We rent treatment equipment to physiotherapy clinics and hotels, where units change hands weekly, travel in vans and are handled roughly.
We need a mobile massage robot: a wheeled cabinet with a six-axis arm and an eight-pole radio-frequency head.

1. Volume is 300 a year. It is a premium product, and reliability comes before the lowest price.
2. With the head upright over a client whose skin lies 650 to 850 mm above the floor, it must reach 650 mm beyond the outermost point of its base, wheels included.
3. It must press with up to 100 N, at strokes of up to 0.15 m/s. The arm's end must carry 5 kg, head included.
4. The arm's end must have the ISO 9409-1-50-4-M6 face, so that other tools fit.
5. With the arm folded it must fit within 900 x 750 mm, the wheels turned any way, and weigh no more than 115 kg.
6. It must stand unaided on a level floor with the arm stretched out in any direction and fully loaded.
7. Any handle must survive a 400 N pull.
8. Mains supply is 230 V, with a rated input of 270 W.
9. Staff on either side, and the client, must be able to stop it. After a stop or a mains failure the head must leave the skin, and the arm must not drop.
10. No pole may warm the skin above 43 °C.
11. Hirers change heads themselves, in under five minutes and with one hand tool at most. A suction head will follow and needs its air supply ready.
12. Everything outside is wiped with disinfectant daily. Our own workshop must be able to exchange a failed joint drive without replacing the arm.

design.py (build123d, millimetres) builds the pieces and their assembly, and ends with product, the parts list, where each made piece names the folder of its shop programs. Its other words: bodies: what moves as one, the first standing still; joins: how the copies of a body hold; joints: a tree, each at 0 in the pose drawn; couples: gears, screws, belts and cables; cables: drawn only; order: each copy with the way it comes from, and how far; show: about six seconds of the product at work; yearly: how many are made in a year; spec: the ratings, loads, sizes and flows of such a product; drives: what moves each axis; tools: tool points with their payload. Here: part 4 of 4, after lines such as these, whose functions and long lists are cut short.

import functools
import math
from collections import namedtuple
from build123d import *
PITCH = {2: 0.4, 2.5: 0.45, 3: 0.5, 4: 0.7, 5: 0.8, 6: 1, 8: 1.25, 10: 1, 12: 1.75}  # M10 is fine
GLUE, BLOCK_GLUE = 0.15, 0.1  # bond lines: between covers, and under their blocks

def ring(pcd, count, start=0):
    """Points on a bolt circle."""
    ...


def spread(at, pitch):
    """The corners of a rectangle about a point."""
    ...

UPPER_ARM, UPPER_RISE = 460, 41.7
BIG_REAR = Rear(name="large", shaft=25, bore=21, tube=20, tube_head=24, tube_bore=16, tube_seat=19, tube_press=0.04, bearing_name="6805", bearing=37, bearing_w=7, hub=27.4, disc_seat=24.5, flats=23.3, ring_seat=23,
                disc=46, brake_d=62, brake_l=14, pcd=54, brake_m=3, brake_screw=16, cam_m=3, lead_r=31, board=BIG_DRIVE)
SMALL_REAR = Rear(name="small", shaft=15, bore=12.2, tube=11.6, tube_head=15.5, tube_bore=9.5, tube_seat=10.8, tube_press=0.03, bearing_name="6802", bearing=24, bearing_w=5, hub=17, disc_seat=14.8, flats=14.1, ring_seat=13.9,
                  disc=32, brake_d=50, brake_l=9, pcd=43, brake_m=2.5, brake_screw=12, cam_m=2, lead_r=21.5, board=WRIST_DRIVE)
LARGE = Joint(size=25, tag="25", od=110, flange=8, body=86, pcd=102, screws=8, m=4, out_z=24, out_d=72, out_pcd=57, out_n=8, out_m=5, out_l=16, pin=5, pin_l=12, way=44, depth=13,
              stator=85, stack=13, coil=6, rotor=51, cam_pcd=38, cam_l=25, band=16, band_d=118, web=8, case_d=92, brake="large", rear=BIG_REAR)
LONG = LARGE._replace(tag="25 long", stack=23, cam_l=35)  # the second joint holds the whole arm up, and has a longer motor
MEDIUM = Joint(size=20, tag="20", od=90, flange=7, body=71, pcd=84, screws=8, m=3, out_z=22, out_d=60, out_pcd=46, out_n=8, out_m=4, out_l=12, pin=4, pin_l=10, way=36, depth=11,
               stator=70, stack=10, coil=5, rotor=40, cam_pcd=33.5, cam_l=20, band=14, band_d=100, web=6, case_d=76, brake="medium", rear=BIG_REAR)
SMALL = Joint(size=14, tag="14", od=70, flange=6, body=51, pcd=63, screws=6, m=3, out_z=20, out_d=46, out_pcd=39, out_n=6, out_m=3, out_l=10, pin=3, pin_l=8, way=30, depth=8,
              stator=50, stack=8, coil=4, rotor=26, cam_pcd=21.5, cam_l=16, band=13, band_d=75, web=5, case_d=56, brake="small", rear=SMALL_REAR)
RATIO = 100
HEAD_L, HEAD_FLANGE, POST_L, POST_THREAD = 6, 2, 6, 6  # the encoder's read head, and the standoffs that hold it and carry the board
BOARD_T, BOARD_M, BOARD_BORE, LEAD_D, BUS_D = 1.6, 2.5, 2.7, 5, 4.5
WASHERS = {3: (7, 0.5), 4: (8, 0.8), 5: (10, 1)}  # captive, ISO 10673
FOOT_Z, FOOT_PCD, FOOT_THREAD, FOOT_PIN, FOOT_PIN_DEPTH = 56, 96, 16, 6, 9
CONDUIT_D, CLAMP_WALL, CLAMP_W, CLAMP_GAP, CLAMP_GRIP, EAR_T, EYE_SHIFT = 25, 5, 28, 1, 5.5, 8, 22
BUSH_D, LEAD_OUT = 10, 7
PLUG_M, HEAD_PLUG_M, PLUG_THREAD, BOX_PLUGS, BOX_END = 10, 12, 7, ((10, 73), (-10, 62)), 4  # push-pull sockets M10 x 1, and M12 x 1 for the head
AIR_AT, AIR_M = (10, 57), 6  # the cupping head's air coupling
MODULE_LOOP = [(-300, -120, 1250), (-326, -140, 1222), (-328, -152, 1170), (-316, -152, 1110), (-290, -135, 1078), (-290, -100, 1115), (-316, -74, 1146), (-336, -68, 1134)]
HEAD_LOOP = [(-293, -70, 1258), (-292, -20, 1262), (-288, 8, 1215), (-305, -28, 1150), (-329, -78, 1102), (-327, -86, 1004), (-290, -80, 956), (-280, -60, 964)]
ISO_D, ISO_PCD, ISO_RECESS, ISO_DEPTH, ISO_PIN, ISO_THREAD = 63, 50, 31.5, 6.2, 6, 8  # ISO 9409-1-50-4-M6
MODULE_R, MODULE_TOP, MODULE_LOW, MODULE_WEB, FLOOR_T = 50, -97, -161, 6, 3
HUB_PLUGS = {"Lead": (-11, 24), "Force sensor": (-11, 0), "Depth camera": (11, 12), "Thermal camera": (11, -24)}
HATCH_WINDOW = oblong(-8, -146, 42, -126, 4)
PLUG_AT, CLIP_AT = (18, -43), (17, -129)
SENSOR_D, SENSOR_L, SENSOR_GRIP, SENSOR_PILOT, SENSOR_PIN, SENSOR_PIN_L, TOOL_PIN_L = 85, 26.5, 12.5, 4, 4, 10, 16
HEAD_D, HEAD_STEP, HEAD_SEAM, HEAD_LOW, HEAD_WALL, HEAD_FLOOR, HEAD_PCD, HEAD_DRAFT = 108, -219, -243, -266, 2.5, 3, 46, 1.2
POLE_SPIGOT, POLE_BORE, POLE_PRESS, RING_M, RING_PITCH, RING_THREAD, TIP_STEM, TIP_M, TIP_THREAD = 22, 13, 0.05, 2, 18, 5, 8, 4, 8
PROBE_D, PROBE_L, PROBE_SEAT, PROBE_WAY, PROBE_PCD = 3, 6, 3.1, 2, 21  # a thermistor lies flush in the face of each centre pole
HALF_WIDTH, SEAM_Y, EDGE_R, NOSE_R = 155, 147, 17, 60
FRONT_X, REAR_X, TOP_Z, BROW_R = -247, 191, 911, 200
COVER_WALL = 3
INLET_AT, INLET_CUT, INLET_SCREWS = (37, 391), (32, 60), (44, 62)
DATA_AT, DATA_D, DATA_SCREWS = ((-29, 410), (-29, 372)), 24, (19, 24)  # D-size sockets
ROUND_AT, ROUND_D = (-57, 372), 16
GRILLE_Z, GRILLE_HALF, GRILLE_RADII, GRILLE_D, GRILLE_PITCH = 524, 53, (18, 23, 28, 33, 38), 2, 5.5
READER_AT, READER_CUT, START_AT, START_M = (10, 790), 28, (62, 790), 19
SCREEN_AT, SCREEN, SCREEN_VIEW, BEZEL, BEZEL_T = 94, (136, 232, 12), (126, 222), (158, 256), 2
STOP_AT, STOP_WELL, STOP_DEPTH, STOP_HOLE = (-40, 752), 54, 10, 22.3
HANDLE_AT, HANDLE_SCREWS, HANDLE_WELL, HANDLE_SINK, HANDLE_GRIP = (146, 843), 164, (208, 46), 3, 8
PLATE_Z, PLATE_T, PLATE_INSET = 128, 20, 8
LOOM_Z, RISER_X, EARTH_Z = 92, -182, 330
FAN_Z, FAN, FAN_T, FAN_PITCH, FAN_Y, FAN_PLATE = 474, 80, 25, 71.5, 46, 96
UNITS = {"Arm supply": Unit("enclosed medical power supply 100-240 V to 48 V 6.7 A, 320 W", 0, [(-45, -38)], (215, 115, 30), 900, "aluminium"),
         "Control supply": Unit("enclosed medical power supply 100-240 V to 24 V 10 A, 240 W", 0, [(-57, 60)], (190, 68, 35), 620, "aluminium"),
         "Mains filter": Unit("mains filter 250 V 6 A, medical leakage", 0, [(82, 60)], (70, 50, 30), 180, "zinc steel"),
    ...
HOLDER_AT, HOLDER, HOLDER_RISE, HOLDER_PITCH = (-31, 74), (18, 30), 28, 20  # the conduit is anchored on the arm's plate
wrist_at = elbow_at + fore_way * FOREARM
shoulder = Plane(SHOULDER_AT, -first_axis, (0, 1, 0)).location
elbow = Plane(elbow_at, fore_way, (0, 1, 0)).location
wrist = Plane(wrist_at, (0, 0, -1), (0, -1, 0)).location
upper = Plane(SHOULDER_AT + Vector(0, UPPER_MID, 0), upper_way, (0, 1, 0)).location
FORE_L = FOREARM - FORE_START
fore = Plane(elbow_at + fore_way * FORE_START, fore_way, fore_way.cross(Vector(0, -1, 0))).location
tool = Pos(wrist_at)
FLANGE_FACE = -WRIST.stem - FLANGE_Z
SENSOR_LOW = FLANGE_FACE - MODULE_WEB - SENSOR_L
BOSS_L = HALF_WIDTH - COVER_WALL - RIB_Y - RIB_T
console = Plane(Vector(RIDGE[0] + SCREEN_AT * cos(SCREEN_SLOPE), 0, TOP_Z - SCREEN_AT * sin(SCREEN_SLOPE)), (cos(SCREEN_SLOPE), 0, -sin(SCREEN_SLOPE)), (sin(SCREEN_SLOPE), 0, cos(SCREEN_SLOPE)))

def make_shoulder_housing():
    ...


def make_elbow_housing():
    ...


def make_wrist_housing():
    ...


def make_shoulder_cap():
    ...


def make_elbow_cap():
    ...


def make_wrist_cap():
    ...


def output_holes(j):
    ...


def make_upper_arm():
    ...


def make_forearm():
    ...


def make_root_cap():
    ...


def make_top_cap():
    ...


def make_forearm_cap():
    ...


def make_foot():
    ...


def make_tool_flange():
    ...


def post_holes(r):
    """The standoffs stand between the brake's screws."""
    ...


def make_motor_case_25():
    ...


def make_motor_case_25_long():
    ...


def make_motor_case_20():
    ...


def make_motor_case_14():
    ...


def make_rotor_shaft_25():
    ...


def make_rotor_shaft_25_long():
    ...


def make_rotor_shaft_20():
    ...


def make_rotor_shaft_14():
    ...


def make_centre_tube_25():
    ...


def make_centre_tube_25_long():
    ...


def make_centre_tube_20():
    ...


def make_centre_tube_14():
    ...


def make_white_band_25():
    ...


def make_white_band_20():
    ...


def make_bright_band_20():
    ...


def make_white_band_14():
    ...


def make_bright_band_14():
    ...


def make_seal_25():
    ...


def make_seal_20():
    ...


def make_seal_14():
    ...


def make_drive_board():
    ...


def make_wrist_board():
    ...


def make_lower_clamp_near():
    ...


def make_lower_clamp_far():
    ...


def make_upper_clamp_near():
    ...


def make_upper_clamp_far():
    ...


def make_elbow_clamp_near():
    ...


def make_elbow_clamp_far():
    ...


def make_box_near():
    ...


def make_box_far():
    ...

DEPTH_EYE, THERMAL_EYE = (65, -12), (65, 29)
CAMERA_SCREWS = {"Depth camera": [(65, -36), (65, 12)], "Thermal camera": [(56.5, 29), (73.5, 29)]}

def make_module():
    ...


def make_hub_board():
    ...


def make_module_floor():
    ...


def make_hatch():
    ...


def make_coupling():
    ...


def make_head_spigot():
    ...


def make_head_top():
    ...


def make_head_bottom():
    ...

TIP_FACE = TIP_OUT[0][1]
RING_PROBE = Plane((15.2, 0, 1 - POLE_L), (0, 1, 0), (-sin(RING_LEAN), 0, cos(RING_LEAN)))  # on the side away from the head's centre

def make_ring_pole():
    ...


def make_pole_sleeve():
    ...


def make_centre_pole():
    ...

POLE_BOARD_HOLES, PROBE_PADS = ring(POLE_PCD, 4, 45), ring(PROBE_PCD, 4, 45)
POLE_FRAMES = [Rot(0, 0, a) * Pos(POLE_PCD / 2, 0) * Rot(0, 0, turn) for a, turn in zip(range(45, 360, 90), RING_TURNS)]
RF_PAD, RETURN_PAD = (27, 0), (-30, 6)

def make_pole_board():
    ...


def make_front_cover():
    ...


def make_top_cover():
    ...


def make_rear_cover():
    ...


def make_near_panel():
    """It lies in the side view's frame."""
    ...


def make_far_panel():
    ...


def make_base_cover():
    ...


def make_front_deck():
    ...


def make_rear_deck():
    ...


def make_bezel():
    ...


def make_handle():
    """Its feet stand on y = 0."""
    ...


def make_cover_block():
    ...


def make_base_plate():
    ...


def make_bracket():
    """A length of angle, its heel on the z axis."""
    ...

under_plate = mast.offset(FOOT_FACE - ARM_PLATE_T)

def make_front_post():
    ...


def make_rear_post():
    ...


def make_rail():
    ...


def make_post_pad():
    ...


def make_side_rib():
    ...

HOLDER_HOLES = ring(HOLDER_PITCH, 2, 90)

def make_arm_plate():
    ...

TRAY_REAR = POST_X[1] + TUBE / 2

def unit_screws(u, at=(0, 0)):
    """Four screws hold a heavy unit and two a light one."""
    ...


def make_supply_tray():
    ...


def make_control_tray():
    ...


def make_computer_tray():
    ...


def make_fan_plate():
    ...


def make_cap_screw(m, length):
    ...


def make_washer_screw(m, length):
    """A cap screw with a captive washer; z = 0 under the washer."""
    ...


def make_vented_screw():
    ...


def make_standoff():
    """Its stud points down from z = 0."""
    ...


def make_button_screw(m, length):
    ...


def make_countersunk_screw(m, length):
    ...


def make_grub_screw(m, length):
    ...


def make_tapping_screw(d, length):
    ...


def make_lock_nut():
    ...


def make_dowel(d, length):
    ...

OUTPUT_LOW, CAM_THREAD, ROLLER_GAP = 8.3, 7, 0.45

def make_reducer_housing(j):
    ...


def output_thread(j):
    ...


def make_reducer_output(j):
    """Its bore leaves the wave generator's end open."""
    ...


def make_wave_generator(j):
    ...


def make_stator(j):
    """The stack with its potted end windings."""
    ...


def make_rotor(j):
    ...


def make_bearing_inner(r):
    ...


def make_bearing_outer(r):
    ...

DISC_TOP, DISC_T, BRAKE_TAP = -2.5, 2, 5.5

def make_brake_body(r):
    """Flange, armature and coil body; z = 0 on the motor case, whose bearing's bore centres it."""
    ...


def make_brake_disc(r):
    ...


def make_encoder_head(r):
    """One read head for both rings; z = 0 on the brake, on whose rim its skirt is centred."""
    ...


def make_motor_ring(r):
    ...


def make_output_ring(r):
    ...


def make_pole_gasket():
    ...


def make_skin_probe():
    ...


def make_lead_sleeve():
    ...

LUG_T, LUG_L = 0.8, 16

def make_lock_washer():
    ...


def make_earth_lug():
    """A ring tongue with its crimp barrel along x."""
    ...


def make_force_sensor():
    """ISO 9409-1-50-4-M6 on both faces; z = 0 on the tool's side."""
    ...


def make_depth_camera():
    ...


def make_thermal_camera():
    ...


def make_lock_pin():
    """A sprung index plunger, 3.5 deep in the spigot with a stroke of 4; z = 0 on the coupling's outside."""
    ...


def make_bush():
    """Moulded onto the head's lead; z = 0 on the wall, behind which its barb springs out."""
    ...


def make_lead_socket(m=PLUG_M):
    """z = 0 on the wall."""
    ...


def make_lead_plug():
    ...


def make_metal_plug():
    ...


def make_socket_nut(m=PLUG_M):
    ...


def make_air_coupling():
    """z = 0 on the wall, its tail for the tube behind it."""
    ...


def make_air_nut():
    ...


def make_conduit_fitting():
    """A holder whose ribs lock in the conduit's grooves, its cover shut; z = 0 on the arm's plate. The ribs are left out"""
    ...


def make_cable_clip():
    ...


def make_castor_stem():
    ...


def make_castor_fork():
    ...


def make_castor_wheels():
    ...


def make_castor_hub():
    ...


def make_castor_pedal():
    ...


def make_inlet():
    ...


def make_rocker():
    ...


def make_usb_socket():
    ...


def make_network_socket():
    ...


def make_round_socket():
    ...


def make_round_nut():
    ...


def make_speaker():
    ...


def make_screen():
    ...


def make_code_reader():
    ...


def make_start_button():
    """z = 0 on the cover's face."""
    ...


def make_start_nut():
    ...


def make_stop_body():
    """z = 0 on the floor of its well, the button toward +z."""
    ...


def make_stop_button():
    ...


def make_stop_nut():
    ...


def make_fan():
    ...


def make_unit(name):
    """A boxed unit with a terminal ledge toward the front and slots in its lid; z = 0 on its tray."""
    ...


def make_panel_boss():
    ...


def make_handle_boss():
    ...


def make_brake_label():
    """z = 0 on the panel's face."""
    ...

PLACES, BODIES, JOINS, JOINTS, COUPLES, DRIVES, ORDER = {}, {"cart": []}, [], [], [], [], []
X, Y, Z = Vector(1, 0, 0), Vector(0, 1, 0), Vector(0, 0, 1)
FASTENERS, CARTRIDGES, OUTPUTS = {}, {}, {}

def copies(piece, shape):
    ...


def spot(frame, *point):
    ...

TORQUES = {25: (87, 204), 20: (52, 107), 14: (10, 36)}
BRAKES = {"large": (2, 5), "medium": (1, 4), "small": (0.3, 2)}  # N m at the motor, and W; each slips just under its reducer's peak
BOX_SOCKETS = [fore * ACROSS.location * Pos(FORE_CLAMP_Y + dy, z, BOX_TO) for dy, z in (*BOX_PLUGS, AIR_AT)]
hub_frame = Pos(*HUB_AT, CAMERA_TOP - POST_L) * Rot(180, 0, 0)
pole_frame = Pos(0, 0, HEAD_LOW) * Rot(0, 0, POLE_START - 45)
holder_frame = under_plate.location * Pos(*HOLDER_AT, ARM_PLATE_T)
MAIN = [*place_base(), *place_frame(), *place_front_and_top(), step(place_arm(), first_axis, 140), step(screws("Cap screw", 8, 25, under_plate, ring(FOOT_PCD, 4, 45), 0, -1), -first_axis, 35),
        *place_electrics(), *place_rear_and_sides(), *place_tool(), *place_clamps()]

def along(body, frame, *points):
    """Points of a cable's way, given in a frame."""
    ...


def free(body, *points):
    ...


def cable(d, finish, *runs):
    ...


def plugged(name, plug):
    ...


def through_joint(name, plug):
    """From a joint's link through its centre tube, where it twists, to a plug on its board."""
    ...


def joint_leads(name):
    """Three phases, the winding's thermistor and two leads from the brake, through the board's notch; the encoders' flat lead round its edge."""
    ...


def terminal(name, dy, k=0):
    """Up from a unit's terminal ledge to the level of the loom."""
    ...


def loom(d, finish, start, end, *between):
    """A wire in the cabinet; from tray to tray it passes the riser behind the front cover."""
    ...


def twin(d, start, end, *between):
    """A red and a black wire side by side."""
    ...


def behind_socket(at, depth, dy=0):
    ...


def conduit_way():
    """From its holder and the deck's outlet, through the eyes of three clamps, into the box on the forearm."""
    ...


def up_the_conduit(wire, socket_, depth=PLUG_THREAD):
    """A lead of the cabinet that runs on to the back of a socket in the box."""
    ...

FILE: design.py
def cabinet_cables():
    t, black, red, grey, yellow = terminal, "black rubber", "red rubber", "grey plastic", "yellow plastic"
    mouth = lambda dy, dz: [tuple(spot(holder_frame, HOLDER[0] / 2 + out, dy, HOLDER_RISE + dz)) for out in (3, 20)]
    over_plate = lambda dy: [(-105, 82 + dy, 768), (-50, 70 + dy, 750)]
    stop = lambda side: [(STOP_AT[0], side * (HALF_WIDTH - STOP_DEPTH - 40), STOP_AT[1]), (STOP_AT[0], side * 88, STOP_AT[1] - 6), (STOP_AT[0] - 10, side * 85, 690)]
    down = lambda y, z: [(-150, y, 662), (RISER_X, y, 630), (RISER_X, y, z)]
    fan = lambda side: [(TRAY_REAR + 12, side * FAN_Y, FAN_Z + FAN / 2), (TRAY_REAR + 14, side * FAN_Y, FAN_Z + 62), (TRAY_REAR + 16, side * 92, 590), (TRAY_REAR - 20, side * 92, 640)]
    screen, reader = spot(console.location, -30, -40, -SCREEN[2]), PLACES["Code reader"][0].position
    earth, start = spot(PLACES["Earth lug"][0], LUG_L - 3, 0, 2.3), [tuple(spot(PLACES["Start button"][0], 0, 0, z)) for z in (-30, -50)]
    return [
        loom(6, black, behind_socket(INLET_AT, 30), t("Mains filter", -12), (-170, 40, 365), (-110, 45, 350), (0, 48, 348)),
        loom(2.8, "#7fb828 plastic", behind_socket(INLET_AT, 30, 9), [tuple(earth), tuple(earth + Z * 12)], (RISER_X, 70, 390), (RISER_X + 6, 108, 378)),
        loom(5, black, t("Mains filter", 0), t("Arm supply", 40)), loom(5, black, t("Mains filter", 12), t("Control supply", 20)),
        loom(5, red, t("Arm supply", -30), t("Buffer", -30)), loom(5, red, t("Buffer", 30), t("Contactor", -12, 1)), loom(3, red, t("Buffer", 0), t("Arm controller", -35)),
        loom(5, red, t("Contactor", -4, 1), t("Contactor", -4)), loom(5, red, t("Contactor", -12), t("Arm controller", 45)),
        loom(2.8, red, t("Contactor", 17), t("Safe core fuse", 10)), loom(2, red, t("Safe core fuse", -10), t("Arm controller", 35)),
        loom(4, red, t("Control supply", -6), t("Computer", 48)), loom(5, red, t("Control supply", -20), t("RF generator", 30)),
        loom(4, yellow, t("Arm controller", 55), t("Safety relay", -16)), loom(3, yellow, t("Safety relay", 16), t("Contactor", 12)), loom(3, yellow, t("Contactor", 6), t("Contactor", 12, 1)),
        loom(3, yellow, t("Safety relay", 11), t("RF generator", 62)), *twin(1.4, start, t("Safety relay", 6), (200, 62, 810), (90, 88, 800), (0, 94, 690), (-100, 78, 662), *down(78, 525)),
        loom(4, yellow, stop(1), t("Safety relay", 0), *down(85, 525)), loom(4, yellow, stop(-1), t("Safety relay", -5), *down(-92, 560), (RISER_X, 20, 525)),
        loom(4, yellow, behind_socket(ROUND_AT, 10), t("Safety relay", -10), (RISER_X - 8, -70, 410), (RISER_X - 8, -60, 490), (RISER_X - 8, 30, 510)),
        *twin(2, t("Arm controller", 25), t("Vacuum pump", -10)), loom(4, grey, t("Arm controller", -20), t("Computer", -15)),
        loom(4, grey, t("Computer", 36), t("RF generator", 0)),
        *(loom(4, grey, behind_socket(at, 24), t("Computer", dy), (RISER_X - 8, at[0] - 10 + dy, 450), (RISER_X - 6, dy - 30, 610)) for at, dy in zip(DATA_AT, (0, -30))),
        *twin(1.6, [(FRONT_X + COVER_WALL + GLUE + 34, 0, GRILLE_Z + 10), (RISER_X - 16, 0, GRILLE_Z + 18)], t("Computer", 24), (RISER_X - 6, -4, 620)),
        loom(5, black, [tuple(screen), tuple(screen - console.z_dir * 25)], t("Computer", -42), (200, -60, 830), (90, -65, 810), (0, -70, 700), (-100, -72, 660)),
        loom(3, black, [tuple(reader - X * 26), tuple(reader - X * 50)], t("Computer", -52), (200, -40, 805), (90, -80, 800), (0, -82, 690), (-100, -82, 655)),
        *(wire for side in (-1, 1) for wire in twin(1.4, fan(side), t("RF generator", side * 72), (60, side * 85, 655))),
        up_the_conduit(loom(5, grey, mouth(0, 6), t("RF generator", 48), *over_plate(-4)), 1), up_the_conduit(loom(5, grey, mouth(-5, 0), t("Computer", 12), *over_plate(3), (-60, 20, 675), (-120, -15, 655)), 0),
        loom(4, red, t("Tool fuse", -6), t("Control supply", 8), *down(100, 360)), up_the_conduit(loom(3, red, mouth(5, 0), t("Tool fuse", 6), *over_plate(16), (-48, 98, 690), (-105, 90, 672)), 0),
        up_the_conduit(loom(4, "clear", mouth(0, -6), t("Vacuum pump", 45), *over_plate(10), (-45, 92, 690), *down(95, 530), (-140, 95, 508), (20, 70, 510)), 2, 14),
    ]


def arm_cables():
    grey, bus = "#b9bcc0 plastic", lambda *runs: cable(BUS_D, "black rubber", *runs)
    relieved = lambda body, frame, start: along(body, frame, (0, 0, start), (0, 0, 12), (0, 0, 21))
    box = [relieved("forearm", place, 2) for place in BOX_SOCKETS]
    module, head = relieved("tool", PLACES["Lead socket"][0], 2)[::-1], relieved("tool", PLACES["Bush"][0], -6)[::-1]
    jumper = lambda first, second, middle: bus(plugged(first, "bus_out")[::-1], middle, plugged(second, "bus_in"))
    to_hub = lambda plug, *points: cable(2.5, "black rubber", along("tool", tool, *points), along("tool", tool * hub_frame, (*HUB_PLUGS[plug], 15), (*HUB_PLUGS[plug], 9)))
    on_poles, face = lambda *points: along("tool", tool * pole_frame, *points), HEAD_FLOOR + BOARD_T
    fork = along("tool", tool, (22, -9, -213), (6, -2, -228))
    return [
        cable(CONDUIT_D, grey, conduit_way()),
        cable(LEAD_OUT, grey, box[0], free("forearm", *MODULE_LOOP[:3]), free("tool", *MODULE_LOOP[3:]), module),
        cable(LEAD_OUT, grey, box[1], free("forearm", *HEAD_LOOP[:3]), free("tool", *HEAD_LOOP[3:5]), along("tool", tool, *((CLIP_AT[0], -MODULE_R - 8.5, CLIP_AT[1] + dz) for dz in (8, -8))), free("tool", *HEAD_LOOP[5:]), head),
        to_hub("Lead", (*PLUG_AT, MODULE_TOP - 6), (*PLUG_AT, HATCH_WINDOW[2][1] - 1), (26, -42, -135), (40, -33, -135)), to_hub("Force sensor", (SENSOR_D / 2, 0, SENSOR_LOW + 16), (48, 0, SENSOR_LOW + 17)),
        to_hub("Depth camera", (*DEPTH_EYE, MODULE_LOW + 23), (*DEPTH_EYE, MODULE_LOW + 27)), to_hub("Thermal camera", (*THERMAL_EYE, MODULE_LOW + 18), (*THERMAL_EYE, MODULE_LOW + 24)),
        cable(4, "black rubber", head[-1:], fork, on_poles((0, 0, face + 6))),
        *(cable(2, colour, fork, on_poles((*pad, face + 12), (*pad, face))) for pad, colour in ((RF_PAD, "red rubber"), (RETURN_PAD, "blue rubber"))),
        *(cable(1, "white rubber", on_poles((x, y, TIP_FACE + PROBE_L), (x, y, 0), (x, y, face + 6), ((x + u) / 2, (y + v) / 2, face + 12), (u, v, face + 4), (u, v, face))) for (x, y), (u, v) in zip(POLE_BOARD_HOLES, PROBE_PADS)),
        *(cable(1, "white rubber", along("tool", tool * pole_frame * frame * RING_PROBE.location, *((0, 0, z) for z in (PROBE_L, 13, 20, 23))),
                along("tool", tool * pole_frame * frame, (4, 4, face + 6), (-8, 6, face + 12), (-19, 6, face + 4), (-19, 6, face))) for frame in POLE_FRAMES),
        bus(free("cart", *terminal("Arm controller", 5), (RISER_X, -20, 520), (RISER_X, -10, 630), (-135, 0, 665)), along("cart", under_plate, (0, 0, -15)), through_joint("J1", "bus_in")),
        bus(through_joint("J2", "bus_out")[::-1], along("upper arm", upper, (8, 0, 2), (40, 0, 6), (230, 0, 2), (UPPER_ARM - 40, 0, 2), (UPPER_ARM - 8, 0, -4)), through_joint("J3", "bus_in")),
        bus(through_joint("J4", "bus_out")[::-1], along("forearm", fore, (26, 10, 0), (40, 42, 0), (75, 57, 0), (190, 72, 0), (FORE_L - 40, 88, 0), (FORE_L - 10, 88, 0)), through_joint("J5", "bus_in")),
        jumper("J1", "J2", along("shoulder", shoulder, (35, 20, -22), (33, 15, -42), (14, -10, -58))), jumper("J3", "J4", along("elbow", elbow, (2, -4, -22), (14, 18, -18))), jumper("J5", "J6", along("wrist", wrist, (-6, 0, -30), (8, 13, -20))),
    ]


CABLES = [*arm_cables(), *(lead for name in CARTRIDGES for lead in joint_leads(name)), *cabinet_cables()]


if __name__ == "__main__":
    assembly = Compound(children=[
        *copies("Base plate", make_base_plate()),  # Base plate
        *copies("Castor hub", make_castor_hub()),  # Castor hub
        *copies("Castor stem", make_castor_stem()),  # Castor stem
        *copies("Castor fork", make_castor_fork()),  # Castor fork
        *copies("Castor pedal", make_castor_pedal()),  # Castor pedal
        *copies("Castor wheels", make_castor_wheels()),  # Castor wheels
        *copies("Base cover", make_base_cover()),  # Base cover
        *copies("Cover block", make_cover_block()),  # Cover block
        *copies("Bracket", make_bracket()),  # Bracket
        *copies("Post pad", make_post_pad()),  # Post pad
        *copies("Front post", make_front_post()),  # Front post
        *copies("Rear post", make_rear_post()),  # Rear post
        *copies("Rail", make_rail()),  # Rail
        *copies("Side rib", make_side_rib()),  # Side rib
        *copies("Arm plate", make_arm_plate()),  # Arm plate
        *copies("Dowel", make_dowel(FOOT_PIN, 20)),  # Dowel
        *copies("Lock washer", make_lock_washer()),  # Lock washer
        *copies("Earth lug", make_earth_lug()),  # Earth lug
        *copies("Front cover", make_front_cover()),  # Front cover
        *copies("Speaker", make_speaker()),  # Speaker
        *copies("Inlet", make_inlet()),  # Inlet
        *copies("Rocker", make_rocker()),  # Rocker
        *copies("USB socket", make_usb_socket()),  # USB socket
        *copies("Network socket", make_network_socket()),  # Network socket
        *copies("Lock nut", make_lock_nut()),  # Lock nut
        *copies("Round socket", make_round_socket()),  # Round socket
        *copies("Round nut", make_round_nut()),  # Round nut
        *copies("Top cover", make_top_cover()),  # Top cover
        *copies("Bezel", make_bezel()),  # Bezel
        *copies("Screen", make_screen()),  # Screen
        *copies("Rear deck", make_rear_deck()),  # Rear deck
        *copies("Front deck", make_front_deck()),  # Front deck
        *copies("Conduit fitting", make_conduit_fitting()),  # Conduit fitting
        *copies("Reducer 25 housing", make_reducer_housing(LARGE)),  # Reducer 25 housing
        *copies("Reducer 25 output", make_reducer_output(LARGE)),  # Reducer 25 output
        *copies("Reducer 25 wave generator", make_wave_generator(LARGE)),  # Reducer 25 wave generator
        *copies("Rotor shaft 25", make_rotor_shaft_25()),  # Rotor shaft 25
        *copies("Motor 25 rotor", make_rotor(LARGE)),  # Motor 25 rotor
        *copies("Motor case 25", make_motor_case_25()),  # Motor case 25
        *copies("Motor 25 stator", make_stator(LARGE)),  # Motor 25 stator
        *copies("Bearing 6805 outer ring", make_bearing_outer(BIG_REAR)),  # Bearing 6805 outer ring
        *copies("Bearing 6805 inner ring", make_bearing_inner(BIG_REAR)),  # Bearing 6805 inner ring
        *copies("Brake large body", make_brake_body(BIG_REAR)),  # Brake large body
        *copies("Brake large disc", make_brake_disc(BIG_REAR)),  # Brake large disc
        *copies("Encoder large head", make_encoder_head(BIG_REAR)),  # Encoder large head
        *copies("Encoder large motor ring", make_motor_ring(BIG_REAR)),  # Encoder large motor ring
        *copies("Encoder large output ring", make_output_ring(BIG_REAR)),  # Encoder large output ring
        *copies("Centre tube 25", make_centre_tube_25()),  # Centre tube 25
        *copies("Drive board", make_drive_board()),  # Drive board
        *copies("Seal 25", make_seal_25()),  # Seal 25
        *copies("White band 25", make_white_band_25()),  # White band 25
        *copies("Lead sleeve", make_lead_sleeve()),  # Lead sleeve
        *copies("Standoff", make_standoff()),  # Standoff
        *copies("Rotor shaft 25 long", make_rotor_shaft_25_long()),  # Rotor shaft 25 long
        *copies("Motor 25 long rotor", make_rotor(LONG)),  # Motor 25 long rotor
        *copies("Motor case 25 long", make_motor_case_25_long()),  # Motor case 25 long
        *copies("Motor 25 long stator", make_stator(LONG)),  # Motor 25 long stator
        *copies("Centre tube 25 long", make_centre_tube_25_long()),  # Centre tube 25 long
        *copies("Reducer 20 housing", make_reducer_housing(MEDIUM)),  # Reducer 20 housing
        *copies("Reducer 20 output", make_reducer_output(MEDIUM)),  # Reducer 20 output
        *copies("Reducer 20 wave generator", make_wave_generator(MEDIUM)),  # Reducer 20 wave generator
        *copies("Rotor shaft 20", make_rotor_shaft_20()),  # Rotor shaft 20
        *copies("Motor 20 rotor", make_rotor(MEDIUM)),  # Motor 20 rotor
        *copies("Motor case 20", make_motor_case_20()),  # Motor case 20
        *copies("Motor 20 stator", make_stator(MEDIUM)),  # Motor 20 stator
        *copies("Brake medium body", make_brake_body(BIG_REAR)),  # Brake medium body
        *copies("Brake medium disc", make_brake_disc(BIG_REAR)),  # Brake medium disc
        *copies("Centre tube 20", make_centre_tube_20()),  # Centre tube 20
        *copies("Seal 20", make_seal_20()),  # Seal 20
        *copies("White band 20", make_white_band_20()),  # White band 20
        *copies("Bright band 20", make_bright_band_20()),  # Bright band 20
        *copies("Reducer 14 housing", make_reducer_housing(SMALL)),  # Reducer 14 housing
        *copies("Reducer 14 output", make_reducer_output(SMALL)),  # Reducer 14 output
        *copies("Reducer 14 wave generator", make_wave_generator(SMALL)),  # Reducer 14 wave generator
        *copies("Rotor shaft 14", make_rotor_shaft_14()),  # Rotor shaft 14
        *copies("Motor 14 rotor", make_rotor(SMALL)),  # Motor 14 rotor
        *copies("Motor case 14", make_motor_case_14()),  # Motor case 14
        *copies("Motor 14 stator", make_stator(SMALL)),  # Motor 14 stator
        *copies("Bearing 6802 outer ring", make_bearing_outer(SMALL_REAR)),  # Bearing 6802 outer ring
        *copies("Bearing 6802 inner ring", make_bearing_inner(SMALL_REAR)),  # Bearing 6802 inner ring
        *copies("Brake small body", make_brake_body(SMALL_REAR)),  # Brake small body
        *copies("Brake small disc", make_brake_disc(SMALL_REAR)),  # Brake small disc
        *copies("Encoder small head", make_encoder_head(SMALL_REAR)),  # Encoder small head
        *copies("Encoder small motor ring", make_motor_ring(SMALL_REAR)),  # Encoder small motor ring
        *copies("Encoder small output ring", make_output_ring(SMALL_REAR)),  # Encoder small output ring
        *copies("Centre tube 14", make_centre_tube_14()),  # Centre tube 14
        *copies("Wrist board", make_wrist_board()),  # Wrist board
        *copies("Seal 14", make_seal_14()),  # Seal 14
        *copies("White band 14", make_white_band_14()),  # White band 14
        *copies("Bright band 14", make_bright_band_14()),  # Bright band 14
        *copies("Shoulder housing", make_shoulder_housing()),  # Shoulder housing
        *copies("Elbow housing", make_elbow_housing()),  # Elbow housing
        *copies("Wrist housing", make_wrist_housing()),  # Wrist housing
        *copies("Foot", make_foot()),  # Foot
        *copies("Upper arm", make_upper_arm()),  # Upper arm
        *copies("Forearm", make_forearm()),  # Forearm
        *copies("Tool flange", make_tool_flange()),  # Tool flange
        *copies("Shoulder cap", make_shoulder_cap()),  # Shoulder cap
        *copies("Elbow cap", make_elbow_cap()),  # Elbow cap
        *copies("Wrist cap", make_wrist_cap()),  # Wrist cap
        *copies("Root cap", make_root_cap()),  # Root cap
        *copies("Top cap", make_top_cap()),  # Top cap
        *copies("Forearm cap", make_forearm_cap()),  # Forearm cap
        *copies("Supply tray", make_supply_tray()),  # Supply tray
        *copies("Arm supply", make_unit("Arm supply")),  # Arm supply
        *copies("Control supply", make_unit("Control supply")),  # Control supply
        *copies("Mains filter", make_unit("Mains filter")),  # Mains filter
        *copies("Buffer", make_unit("Buffer")),  # Buffer
        *copies("Control tray", make_control_tray()),  # Control tray
        *copies("Arm controller", make_unit("Arm controller")),  # Arm controller
        *copies("Safety relay", make_unit("Safety relay")),  # Safety relay
        *copies("Contactor", make_unit("Contactor")),  # Contactor
        *copies("Safe core fuse", make_unit("Safe core fuse")),  # Safe core fuse
        *copies("Vacuum pump", make_unit("Vacuum pump")),  # Vacuum pump
        *copies("Computer tray", make_computer_tray()),  # Computer tray
        *copies("Computer", make_unit("Computer")),  # Computer
        *copies("Tool fuse", make_unit("Tool fuse")),  # Tool fuse
        *copies("RF generator", make_unit("RF generator")),  # RF generator
        *copies("Fan plate", make_fan_plate()),  # Fan plate
        *copies("Fan", make_fan()),  # Fan
        *copies("Rear cover", make_rear_cover()),  # Rear cover
        *copies("Code reader", make_code_reader()),  # Code reader
        *copies("Start button", make_start_button()),  # Start button
        *copies("Start nut", make_start_nut()),  # Start nut

        *copies("Near panel", make_near_panel()),  # Near panel
        *copies("Panel boss", make_panel_boss()),  # Panel boss
        *copies("Handle boss", make_handle_boss()),  # Handle boss
        *copies("Brake label", make_brake_label()),  # Brake label
        *copies("Stop body", make_stop_body()),  # Stop body
        *copies("Stop button", make_stop_button()),  # Stop button
        *copies("Stop nut", make_stop_nut()),  # Stop nut
        *copies("Handle", make_handle()),  # Handle
        *copies("Far panel", make_far_panel()),  # Far panel
        *copies("Module", make_module()),  # Module
        *copies("Hub board", make_hub_board()),  # Hub board
        *copies("Lead socket", make_lead_socket()),  # Lead socket
        *copies("Lead plug", make_lead_plug()),  # Lead plug
        *copies("Tool dowel", make_dowel(ISO_PIN, TOOL_PIN_L)),  # Tool dowel
        *copies("Hatch", make_hatch()),  # Hatch
        *copies("Cable clip", make_cable_clip()),  # Cable clip
        *copies("Module floor", make_module_floor()),  # Module floor
        *copies("Depth camera", make_depth_camera()),  # Depth camera
        *copies("Thermal camera", make_thermal_camera()),  # Thermal camera
        *copies("Head top", make_head_top()),  # Head top
        *copies("Head bottom", make_head_bottom()),  # Head bottom
        *copies("Bush", make_bush()),  # Bush
        *copies("Pole gasket", make_pole_gasket()),  # Pole gasket
        *copies("Ring pole", make_ring_pole()),  # Ring pole
        *copies("Pole sleeve", make_pole_sleeve()),  # Pole sleeve
        *copies("Centre pole", make_centre_pole()),  # Centre pole
        *copies("Skin probe", make_skin_probe()),  # Skin probe
        *copies("Pole board", make_pole_board()),  # Pole board
        *copies("Head spigot", make_head_spigot()),  # Head spigot
        *copies("Force sensor", make_force_sensor()),  # Force sensor
        *copies("Coupling", make_coupling()),  # Coupling
        *copies("Lock pin", make_lock_pin()),  # Lock pin
        *copies("Lower clamp near", make_lower_clamp_near()),  # Lower clamp near
        *copies("Lower clamp far", make_lower_clamp_far()),  # Lower clamp far
        *copies("Upper clamp near", make_upper_clamp_near()),  # Upper clamp near
        *copies("Upper clamp far", make_upper_clamp_far()),  # Upper clamp far
        *copies("Elbow clamp near", make_elbow_clamp_near()),  # Elbow clamp near
        *copies("Elbow clamp far", make_elbow_clamp_far()),  # Elbow clamp far
        *copies("Box near", make_box_near()),  # Box near
        *copies("Box far", make_box_far()),  # Box far
        *copies("Socket nut", make_socket_nut()),  # Socket nut
        *copies("Head socket", make_lead_socket(HEAD_PLUG_M)),  # Head socket
        *copies("Head socket nut", make_socket_nut(HEAD_PLUG_M)),  # Head socket nut
        *copies("Metal plug", make_metal_plug()),  # Metal plug
        *copies("Air coupling", make_air_coupling()),  # Air coupling
        *copies("Air nut", make_air_nut()),  # Air nut
        *copies("Button screw M5x10", make_button_screw(5, 10)),  # Button screw M5x10
        *copies("Tapping screw 2.9x32", make_tapping_screw(2.9, 32)),  # Tapping screw 2.9x32
        *copies("Earth screw", make_button_screw(4, 8)),  # Earth screw
        *copies("Cap screw M8x30", make_cap_screw(8, 30)),  # Cap screw M8x30
        *copies("Button screw M3x10", make_button_screw(3, 10)),  # Button screw M3x10
        *copies("Tapping screw 2.9x13", make_tapping_screw(2.9, 13)),  # Tapping screw 2.9x13
        *copies("Cap screw M3x25", make_cap_screw(3, 25)),  # Cap screw M3x25
        *copies("Cap screw M4x20", make_cap_screw(4, 20)),  # Cap screw M4x20
        *copies("Cap screw M5x16", make_cap_screw(5, 16)),  # Cap screw M5x16
        *copies("Cap screw M3x20", make_cap_screw(3, 20)),  # Cap screw M3x20
        *copies("Cap screw M3x16", make_cap_screw(3, 16)),  # Cap screw M3x16
        *copies("Cap screw M2x16", make_cap_screw(2, 16)),  # Cap screw M2x16
        *copies("Cap screw M2.5x25", make_cap_screw(2.5, 25)),  # Cap screw M2.5x25
        *copies("Cap screw M3x10", make_cap_screw(3, 10)),  # Cap screw M3x10
        *copies("Cap screw M3x12", make_cap_screw(3, 12)),  # Cap screw M3x12
        *copies("Cap screw M3x45", make_cap_screw(3, 45)),  # Cap screw M3x45
        *copies("Cap screw M3x35", make_cap_screw(3, 35)),  # Cap screw M3x35
        *copies("Cap screw M2.5x12", make_cap_screw(2.5, 12)),  # Cap screw M2.5x12
        *copies("Cap screw M2.5x16", make_cap_screw(2.5, 16)),  # Cap screw M2.5x16
        *copies("Button screw M3x6", make_button_screw(3, 6)),  # Button screw M3x6
        *copies("Button screw M2.5x6", make_button_screw(2.5, 6)),  # Button screw M2.5x6
        *copies("Cap screw M8x25", make_cap_screw(8, 25)),  # Cap screw M8x25
        *copies("Button screw M4x8", make_button_screw(4, 8)),  # Button screw M4x8
        *copies("Button screw M4x10", make_button_screw(4, 10)),  # Button screw M4x10
        *copies("White countersunk screw M3x20", make_countersunk_screw(3, 20)),  # White countersunk screw M3x20
        *copies("Button screw M5x25", make_button_screw(5, 25)),  # Button screw M5x25
        *copies("Button screw M2.5x5", make_button_screw(2.5, 5)),  # Button screw M2.5x5
        *copies("Tapping screw 2.9x9.5", make_tapping_screw(2.9, 9.5)),  # Tapping screw 2.9x9.5
        *copies("Cap screw M6x25", make_cap_screw(6, 25)),  # Cap screw M6x25
        *copies("Cap screw M6x16", make_cap_screw(6, 16)),  # Cap screw M6x16
        *copies("Grub screw M3x8", make_grub_screw(3, 8)),  # Grub screw M3x8
        *copies("Cap screw M2x6", make_cap_screw(2, 6)),  # Cap screw M2x6
        *copies("Vented screw", make_vented_screw()),  # Vented screw
        *copies("Washer screw M5x16", make_washer_screw(5, 16)),  # Washer screw M5x16
        *copies("Washer screw M4x12", make_washer_screw(4, 12)),  # Washer screw M4x12
        *copies("Washer screw M3x10", make_washer_screw(3, 10)),  # Washer screw M3x10
        *copies("Dowel 5x12", make_dowel(5, 12)),  # Dowel 5x12
        *copies("Dowel 4x10", make_dowel(4, 10)),  # Dowel 4x10
        *copies("Dowel 3x8", make_dowel(3, 8)),  # Dowel 3x8
        *copies("Dowel 3x12", make_dowel(3, 12)),  # Dowel 3x12
    ])

WHITE, PURPLE, SILVER = "#f1f1ef paint", "#a58bdc paint", "anodised aluminium"
CAST, BAR, STEEL = "aluminium A356", "aluminium 6061-T6", "mild steel S235"
# The arm's castings come from the foundry heat treated to T6, which their programs leave out
MADE = [
    (CAST, WHITE, "Shoulder housing", "Elbow housing", "Wrist housing", "Upper arm", "Forearm"),
    (CAST, PURPLE, "Handle"),
    ("PC-ABS", "#a58bdc plastic", "Shoulder cap", "Elbow cap", "Wrist cap", "Root cap", "Top cap", "Forearm cap"),
    ("PA12", WHITE, "Lower clamp near", "Lower clamp far", "Upper clamp near", "Upper clamp far", "Elbow clamp near", "Elbow clamp far", "Box near", "Box far"),
    ("PC-ABS", "#f1f1ef plastic", "Head top", "Head bottom"),
    ("ABS V0", "#161618 plastic", "Front deck", "Rear deck"),
    ("ABS V0", "#f1f1ef plastic", "Front cover", "Top cover", "Rear cover", "Near panel", "Far panel", "Base cover"),
    ("ABS", "#f1f1ef plastic", "Cover block"),
    (BAR, SILVER, "Foot", "Tool flange", "Module", "Hatch", "Coupling", "Head spigot", "Bracket", *(f"{piece} {j.tag}" for piece in ("Motor case", "Centre tube") for j in (LARGE, LONG, MEDIUM, SMALL))),
    ("aluminium 5052-H32", SILVER, "Bezel", "Module floor"),
    ("steel C45", "blackened steel", *(f"Rotor shaft {j.tag}" for j in (LARGE, LONG, MEDIUM, SMALL))),
    ("rubber NBR", "black rubber", *(f"Seal {j.size}" for j in (LARGE, MEDIUM, SMALL))),
    ("stainless steel 316", "polished stainless steel", "Ring pole", "Centre pole"),
    ("acetal (POM)", "black plastic", "Pole sleeve"),
    (STEEL, "#8d9094 paint", "Base plate", "Front post", "Rear post", "Rail", "Post pad", "Side rib", "Arm plate"),
    ("galvanised steel DX51D", "zinc steel", "Supply tray", "Control tray", "Computer tray", "Fan plate"),
    ("FR4", "green", "Drive board", "Wrist board", "Hub board", "Pole board"),
]


def threads(m, points, start, end, male=False, pitch=None):
    return [{"male": male, "d": m, "pitch": pitch or PITCH[m], "from": [x, y, start], "to": [x, y, end]} for x, y in points]


def unit(bought, material, finish, grams, tapped_=()):
    return {"bought": bought, "material": material, "finish": finish, "grams": grams, **({"threads": tapped_} if tapped_ else {})}


def joint_pieces():
    out = {}
    for j, gear, brake_grams in ((LARGE, (800, 330, 180), 200), (MEDIUM, (480, 240, 130), 200), (SMALL, (230, 110, 70), 90)):
        r, (torque, watts) = j.rear, BRAKES[j.brake]
        reducer = f"strain wave reducer, closed and greased high-torque hollow unit {j.size} with crossed roller bearing, two input bearings and shaft seals, {RATIO} to 1, {TORQUES[j.size][0]} N m"
        brake = f"spring-applied brake, thin, {torque} N m, 48 V {watts} W, bore {r.disc_seat} with two flats"
        out |= {f"Reducer {j.size} housing": unit(reducer, "alloy steel", "grey steel", gear[0]),
                f"Reducer {j.size} output": unit(reducer, "bearing steel", "bright steel", gear[1], threads(j.out_m, output_holes(j), j.out_z, j.out_z - output_thread(j))),
                f"Reducer {j.size} wave generator": unit(reducer, "alloy steel", "bright steel", gear[2], threads(r.cam_m, ring(j.cam_pcd, 4), -j.depth, CAM_THREAD - j.depth)),
                f"Brake {j.brake} body": unit(brake, "steel", "zinc steel", brake_grams, threads(BOARD_M, post_holes(r), -r.brake_l, BRAKE_TAP - r.brake_l)),
                f"Brake {j.brake} disc": unit(brake, "steel hub with friction linings", "dark grey plastic", brake_grams // 10),
                f"Washer screw M{j.out_m}x{j.out_l}": unit(f"cap screw M{j.out_m} x {j.out_l}, 12.9, with captive washer, ISO 10644", "alloy steel", "zinc steel", j.out_m - 2, threads(j.out_m, [(0, 0)], 0, WASHERS[j.out_m][1] - j.out_l, True))}
        out |= {f"{kind} band {j.size}": {"folder": f"{kind.lower()}_band_{j.size}", "material": BAR, "finish": finish} for kind, finish in (("White", WHITE), ("Bright", "polished aluminium")) if f"{kind} band {j.size}" in PLACES}
    for j, grams, torque in ((LARGE, (290, 70), 1.4), (LONG, (440, 120), 2.4), (MEDIUM, (170, 45), 0.75), (SMALL, (65, 22), 0.25)):
        frameless = f"frameless torque motor {j.stator} x {j.stack}, bore {j.rotor}, 48 V, {torque} N m" + ", with thermistor" * bool(j.rear.board.winding)
        out |= {f"Motor {j.tag} stator": unit(frameless, "laminated silicon steel, copper", "copper", grams[0]), f"Motor {j.tag} rotor": unit(frameless, "steel ring with neodymium magnets", "nickel", grams[1])}
    for r, grams in ((BIG_REAR, 22), (SMALL_REAR, 15)):
        encoder = f"dual absolute magnetic ring encoder, 19 bit, 3.3 V, ground press-fit bores {r.ring_seat} H6 and {r.tube_seat} H6"
        out |= {f"Bearing {r.bearing_name} {side} ring": {"bought": f"BEARING {r.bearing_name}"} for side in ("outer", "inner")}
        out |= {f"Encoder {r.name} head": unit(encoder, "aluminium", "black anodised aluminium", grams), f"Encoder {r.name} motor ring": unit(encoder, "steel", "blackened steel", 5), f"Encoder {r.name} output ring": unit(encoder, "steel", "blackened steel", 3)}
    return out


CASTOR, INLET, STOP = "twin-wheel medical castor 100, M12 x 18, total brake, 100 kg", "IEC C14 mains inlet 250 V 6 A with two fuses T 4 A and a lit two-pole switch", "emergency stop button 22 mm, two opening contacts, 24 V"
ROUND = "round panel socket GX16, 4 poles, with nut"
PLUG, HEAD_PLUG = (f"push-pull plug and panel socket M{m} x 1, key {key}, {contacts} contacts of 2 A, with nut and ribbed boot" for m, key, contacts in ((PLUG_M, "A", 9), (HEAD_PLUG_M, "B", 14)))  # neither lead fits the other's socket
START, AIR = "flat push button 19 mm, one closing contact, 24 V, with nut", "self-sealing panel air coupling M6 x 0.75 for a tube of 4, with nut"
product = {
    "name": "Mobile six-axis massage robot",
    "yearly": 300,
    "pieces": {
        **{name: {"folder": name.lower().replace(" ", "_"), "material": material, "finish": finish} for material, finish, *names in MADE for name in names},
        **joint_pieces(),
        **FASTENERS,
        **{name: unit(u.bought, "sheet steel case", u.finish, u.grams, threads(4, unit_screws(u), 0, 8)) for name, u in UNITS.items()},
        "Dowel": {"bought": f"ISO2338 {FOOT_PIN}x20"},
        "Tool dowel": {"bought": f"ISO2338 {ISO_PIN}x{TOOL_PIN_L}"},
        "Standoff": unit(f"male-female hexagon standoff M2.5 x {POST_L} + {POST_THREAD}, 5 across flats", "brass", "nickel", 1, threads(BOARD_M, [(0, 0)], 0, -POST_THREAD, True) + threads(BOARD_M, [(0, 0)], POST_L, 1.5)),
        "Vented screw": unit("vented cap screw M4 x 8, bore 1.3", "stainless steel 316", "stainless steel", 1.5, threads(TIP_M, [(0, 0)], 0, -TIP_THREAD, True)),
        "Skin probe": unit("NTC probe 10 kohm, 0.2 K, 3 x 6 in a ceramic cap, insulated for 4 kV", "alumina", "white plastic", 0.2),
        "Start button": unit(START, "stainless steel", "stainless steel", 18, threads(START_M, [(0, 0)], 0, -12, True, 1)),
        "Start nut": unit(START, "brass", "nickel", 3, threads(START_M, [(0, 0)], -COVER_WALL, -COVER_WALL - 3, False, 1)),
        "Air coupling": unit(AIR, "brass", "nickel", 2, threads(AIR_M, [(0, 0)], 0, -8, True, 0.75)),
        "Air nut": unit(AIR, "brass", "nickel", 0.6, threads(AIR_M, [(0, 0)], -BOX_END, -BOX_END - 2.5, False, 0.75)),
        "Lock nut": {"bought": "ISO10511 M3"},
        "Castor stem": unit(CASTOR, "steel", "#77797c plastic", 180, threads(12, [(0, 0)], PLATE_Z, PLATE_Z + 18, True)),
        "Castor fork": unit(CASTOR, "PA6-GF30", "#c9cacb plastic", 190),
        "Castor pedal": unit(CASTOR, "PA6-GF30", "#5b5d62 plastic", 20),
        "Castor wheels": unit(CASTOR, "polyurethane on PA6", "#4c4d55 plastic", 280),
        "Castor hub": unit(CASTOR, "PA6", "#cfd0d1 plastic", 12),
        "Inlet": unit(INLET, "PA6 V0", "black plastic", 60),
        "Rocker": unit(INLET, "PC V0", "#23c462 plastic", 3),
        "USB socket": unit("USB 3 panel socket, D size", "PA6", "black plastic", 18),
        "Network socket": unit("RJ45 panel socket, D size", "PA6", "black plastic", 18),
        "Round socket": unit(ROUND, "zinc", "chrome", 14, threads(ROUND_D, [(0, 0)], 0, 10, True, 1)),
        "Round nut": unit(ROUND, "zinc", "chrome", 3, threads(ROUND_D, [(0, 0)], COVER_WALL, COVER_WALL + 3, False, 1)),
        "Speaker": unit("oval loudspeaker 8 ohms 5 W", "steel, paper", "black plastic", 220),
        "Screen": unit("touchscreen 10.1 inch, 12 V 6 W", "glass", "#14161c plastic", 480),
        "Code reader": unit("QR code reader module, USB, 5 V 1 W", "ABS", "black plastic", 30),
        "Stop body": unit(STOP, "PA6", "#f2c81e plastic", 35, threads(22, [(0, 0)], 0, -14, True, 1)),
        "Stop button": unit(STOP, "PA6", "#c4161c plastic", 10),
        "Stop nut": unit(STOP, "PA6", "black plastic", 3, threads(22, [(0, 0)], -COVER_WALL, -COVER_WALL - 5, False, 1)),
        "Panel boss": unit(f"ABS spacer sleeve 3.4 x 12 x {BOSS_L:g}", "ABS", "white plastic", 1.5),
        "Handle boss": unit(f"ABS spacer sleeve 5.5 x 16 x {BOSS_L - HANDLE_SINK:g}", "ABS", "white plastic", 2),
        "Brake label": unit("laminated self-adhesive label 80 x 20, printed: Release all castor brakes before you pull or push", "polyester", "#f2c81e plastic", 0.7),
        "Fan": unit("fan 80 x 25, 24 V 2 W", "PBT", "black plastic", 85, threads(4, spread((0, 0), (FAN_PITCH, FAN_PITCH)), 0, 10)),
        "Force sensor": unit("six-component force sensor 85 x 26.5, 400 N, USB 2, 24 V 2 W", "aluminium", "black anodised aluminium", 300, threads(6, ring(ISO_PCD, 4), 0, 8)),
        "Depth camera": unit("stereo depth camera, USB 2, 5 V 2 W", "aluminium", "black anodised aluminium", 55, threads(2.5, CAMERA_SCREWS["Depth camera"], 0, 5)),
        "Thermal camera": unit("thermal camera module, USB 2, 5 V 0.5 W", "aluminium", "black anodised aluminium", 15, threads(2.5, CAMERA_SCREWS["Thermal camera"], 0, 5)),
        "Lock pin": unit("index plunger M6, pin 4, stroke 4", "stainless steel", "stainless steel", 6, threads(6, [(0, 0)], 0, -8.5, True)),
        "Earth screw": {"bought": "ISO7380 M4x8", "finish": "brass"},
        "Earth lug": unit("crimp ring terminal M4, 1.5 mm2", "copper", "tin", 1),
        "Lock washer": unit("toothed lock washer DIN 6797 A 4.3", "spring steel", "zinc steel", 0.2),
        "Lead sleeve": unit("insulating sleeve 4.2 x 5 x 7.5", "silicone", "white rubber", 0.1),
        "Conduit fitting": unit("ribbed holder with snap cover for corrugated conduit 25, two M4 inserts", "PA6", "black plastic", 16, threads(4, HOLDER_HOLES, 0, 10)),
        "Cable clip": unit("self-adhesive cable clip 7", "PA6", "white plastic", 1),
        "Pole gasket": unit("flat gasket 22 x 26 x 1.5", "silicone", "white rubber", 0.5),
        "Lead socket": unit(PLUG, "brass", "nickel", 3.5, threads(PLUG_M, [(0, 0)], 0, -PLUG_THREAD, True)),
        "Lead plug": unit(PLUG, "PPSU, brass contacts", "#c6cad1 plastic", 5),
        "Socket nut": unit(PLUG, "brass", "nickel", 1, threads(PLUG_M, [(0, 0)], -BOX_END, -BOX_END - 2.5)),
        "Head socket": unit(HEAD_PLUG, "brass", "nickel", 5, threads(HEAD_PLUG_M, [(0, 0)], 0, -PLUG_THREAD, True, 1)),
        "Metal plug": unit(HEAD_PLUG, "brass", "nickel", 14),
        "Head socket nut": unit(HEAD_PLUG, "brass", "nickel", 1.3, threads(HEAD_PLUG_M, [(0, 0)], -BOX_END, -BOX_END - 2.5, False, 1)),
        "Bush": unit("ribbed strain relief bush 10, for a cable of 7", "TPE", "#c6cad1 plastic", 2),
    },
    "bodies": BODIES,
    "joins": JOINS,
    # The ranges are each joint's own. The controller narrows them by pose, to keep the links off each other and off the cabinet, and the conduit from winding
    "joints": JOINTS,
    "couples": COUPLES,
    "drives": DRIVES,
    # The flange's 5 kg take in the module, sensor and head that are drawn on it
    "tools": [{"on": "Tool flange-1", "at": list(wrist_at + Z * FLANGE_FACE), "payload_kg": 5}],
    # Mains, 100-240 V 270 VA (154 W at 24 V, a mean of 80 W at 48 V, 90 % efficiency): inlet (two fuses T 4 A, two-pole switch), filter, both supplies, 3 x 0.75 mm2; earth to the frame's own screw.
    # 48 V 6.7 A, 10 A peak: arm supply, buffer, both contactors in series, arm controller. The controller's own logic and its 24 V outputs (safety relay 2 W, contactor coils 6 W, vacuum pump 12 W) hang on the buffer.
    # One bus runs through the centre tubes from board to board, J1 to J6, whose jumper ends it: the motors' pair (1 mm2, and 0.5 mm2 from J4 on) from the contactors' first poles, the CAN pair,
    # and a safe core (48 V 0.7 A, behind a fuse T 1 A) from their second poles, which alone feeds the boards' logic, gate drivers and brakes. A falling arm charges only the motors' pair, so it can't hold a brake open.
    # Its plugs are XT30 (15 A, 30 A peak; minus at the chamfered end; 11.4 across, through bores of 16) or at the wrist Nano-Fit (8 A; 8.5 across, through 9.5), each beside a PicoBlade for safe core and CAN.
    # The arm controller keeps the arm's draw within the supply, so no joint has full torque and full speed at once.
    # Drive board, J1 to J4: a three-phase bridge (8 A rated and 16 A for a second at J1 and J2; MR30 plug, 15 A and 30 A peak; ETFE leads AWG 16), and an input for the winding's thermistor (yellow).
    # Wrist board, J5 and J6: the same for 1.5 and 3 A (Nano-Fit, AWG 20). Both have a switch for the 48 V brake (two blue leads), and 3.3 V with a serial input for both encoder rings (flat lead).
    # 24 V 10 A, 1.5 mm2: control supply to RF generator (107 W) with both fans (4 W), computer (25 W) with screen, speaker and code reader (12 W), and through a fuse T 500 mA the tool's hub board (6 W): 154 W of 240.
    # Stop (yellow): both buttons and the patient's switch, on the round socket, are in series in both channels of the safety relay. Its instant contacts cut the RF, and make the arm controller
    # brake the arm by its motors and lift the head off the skin; 0.5 s later the delayed ones drop both contactors, so that the drives die and the brakes close.
    # The start button resets the relay, only through both contactors' mirror contacts. When the mains fails, the buffer's contact starts the same stop, and its charge carries it.
    # Computer, 12 V and 5 V: screen, code reader, speaker, both data sockets, and the network leads to arm controller and RF generator.
    # Head lead, 12 cores: the RF pair, and 5 V with eight thermistor lines from the generator's isolated side; it cuts the RF when any pole reads 43 C, or a line is open or shorted.
    # Module lead, 4 cores: 24 V and USB 2 to the hub board, which gives both cameras 5 V on five-pole plugs, the force sensor 24 V on a four-pole one, and each a port.
    # The vacuum tube ends in the box's self-sealing coupling, which takes the hose of the cupping head, an accessory.
    "cables": CABLES,
    # The bus is threaded through each link as it goes on, and the wires are plugged in before their cap or cover closes
    "order": ORDER + MAIN,
    "show": [
        {"move": {"J2": -57, "J3": 34, "J5": -23}, "seconds": 1.2},
        {"move": {"J1": -29, "J2": -70, "J3": 39, "J4": -11, "J5": -28, "J6": -90}, "seconds": 1},
        {"move": {"J1": 3, "J2": -61, "J3": 30, "J4": 1, "J5": -31, "J6": 0}, "seconds": 0.8},
        {"move": {"J1": 32, "J2": -68, "J3": 37, "J4": 12, "J5": -28, "J6": 90}, "seconds": 0.8},
        {"move": {"J1": 3, "J2": -73, "J3": 45, "J4": 1, "J5": -28, "J6": 0}, "seconds": 0.8},
        {"move": {"J1": 0, "J2": 0, "J3": 0, "J4": 0, "J5": 0, "J6": 0}, "seconds": 1.4},
    ],
    "spec": {"grams": 100000, "size": [795, 523, None], "volts": 230, "watts": 270, "mates": [["Tool flange-1", "PCD 50"]],
             "loads": [{"on": "Handle-1", "newtons": 400, "way": [0, -1, 0]}, {"on": "Ring pole-1", "newtons": 100, "way": [0, 0, 1]}]},
}
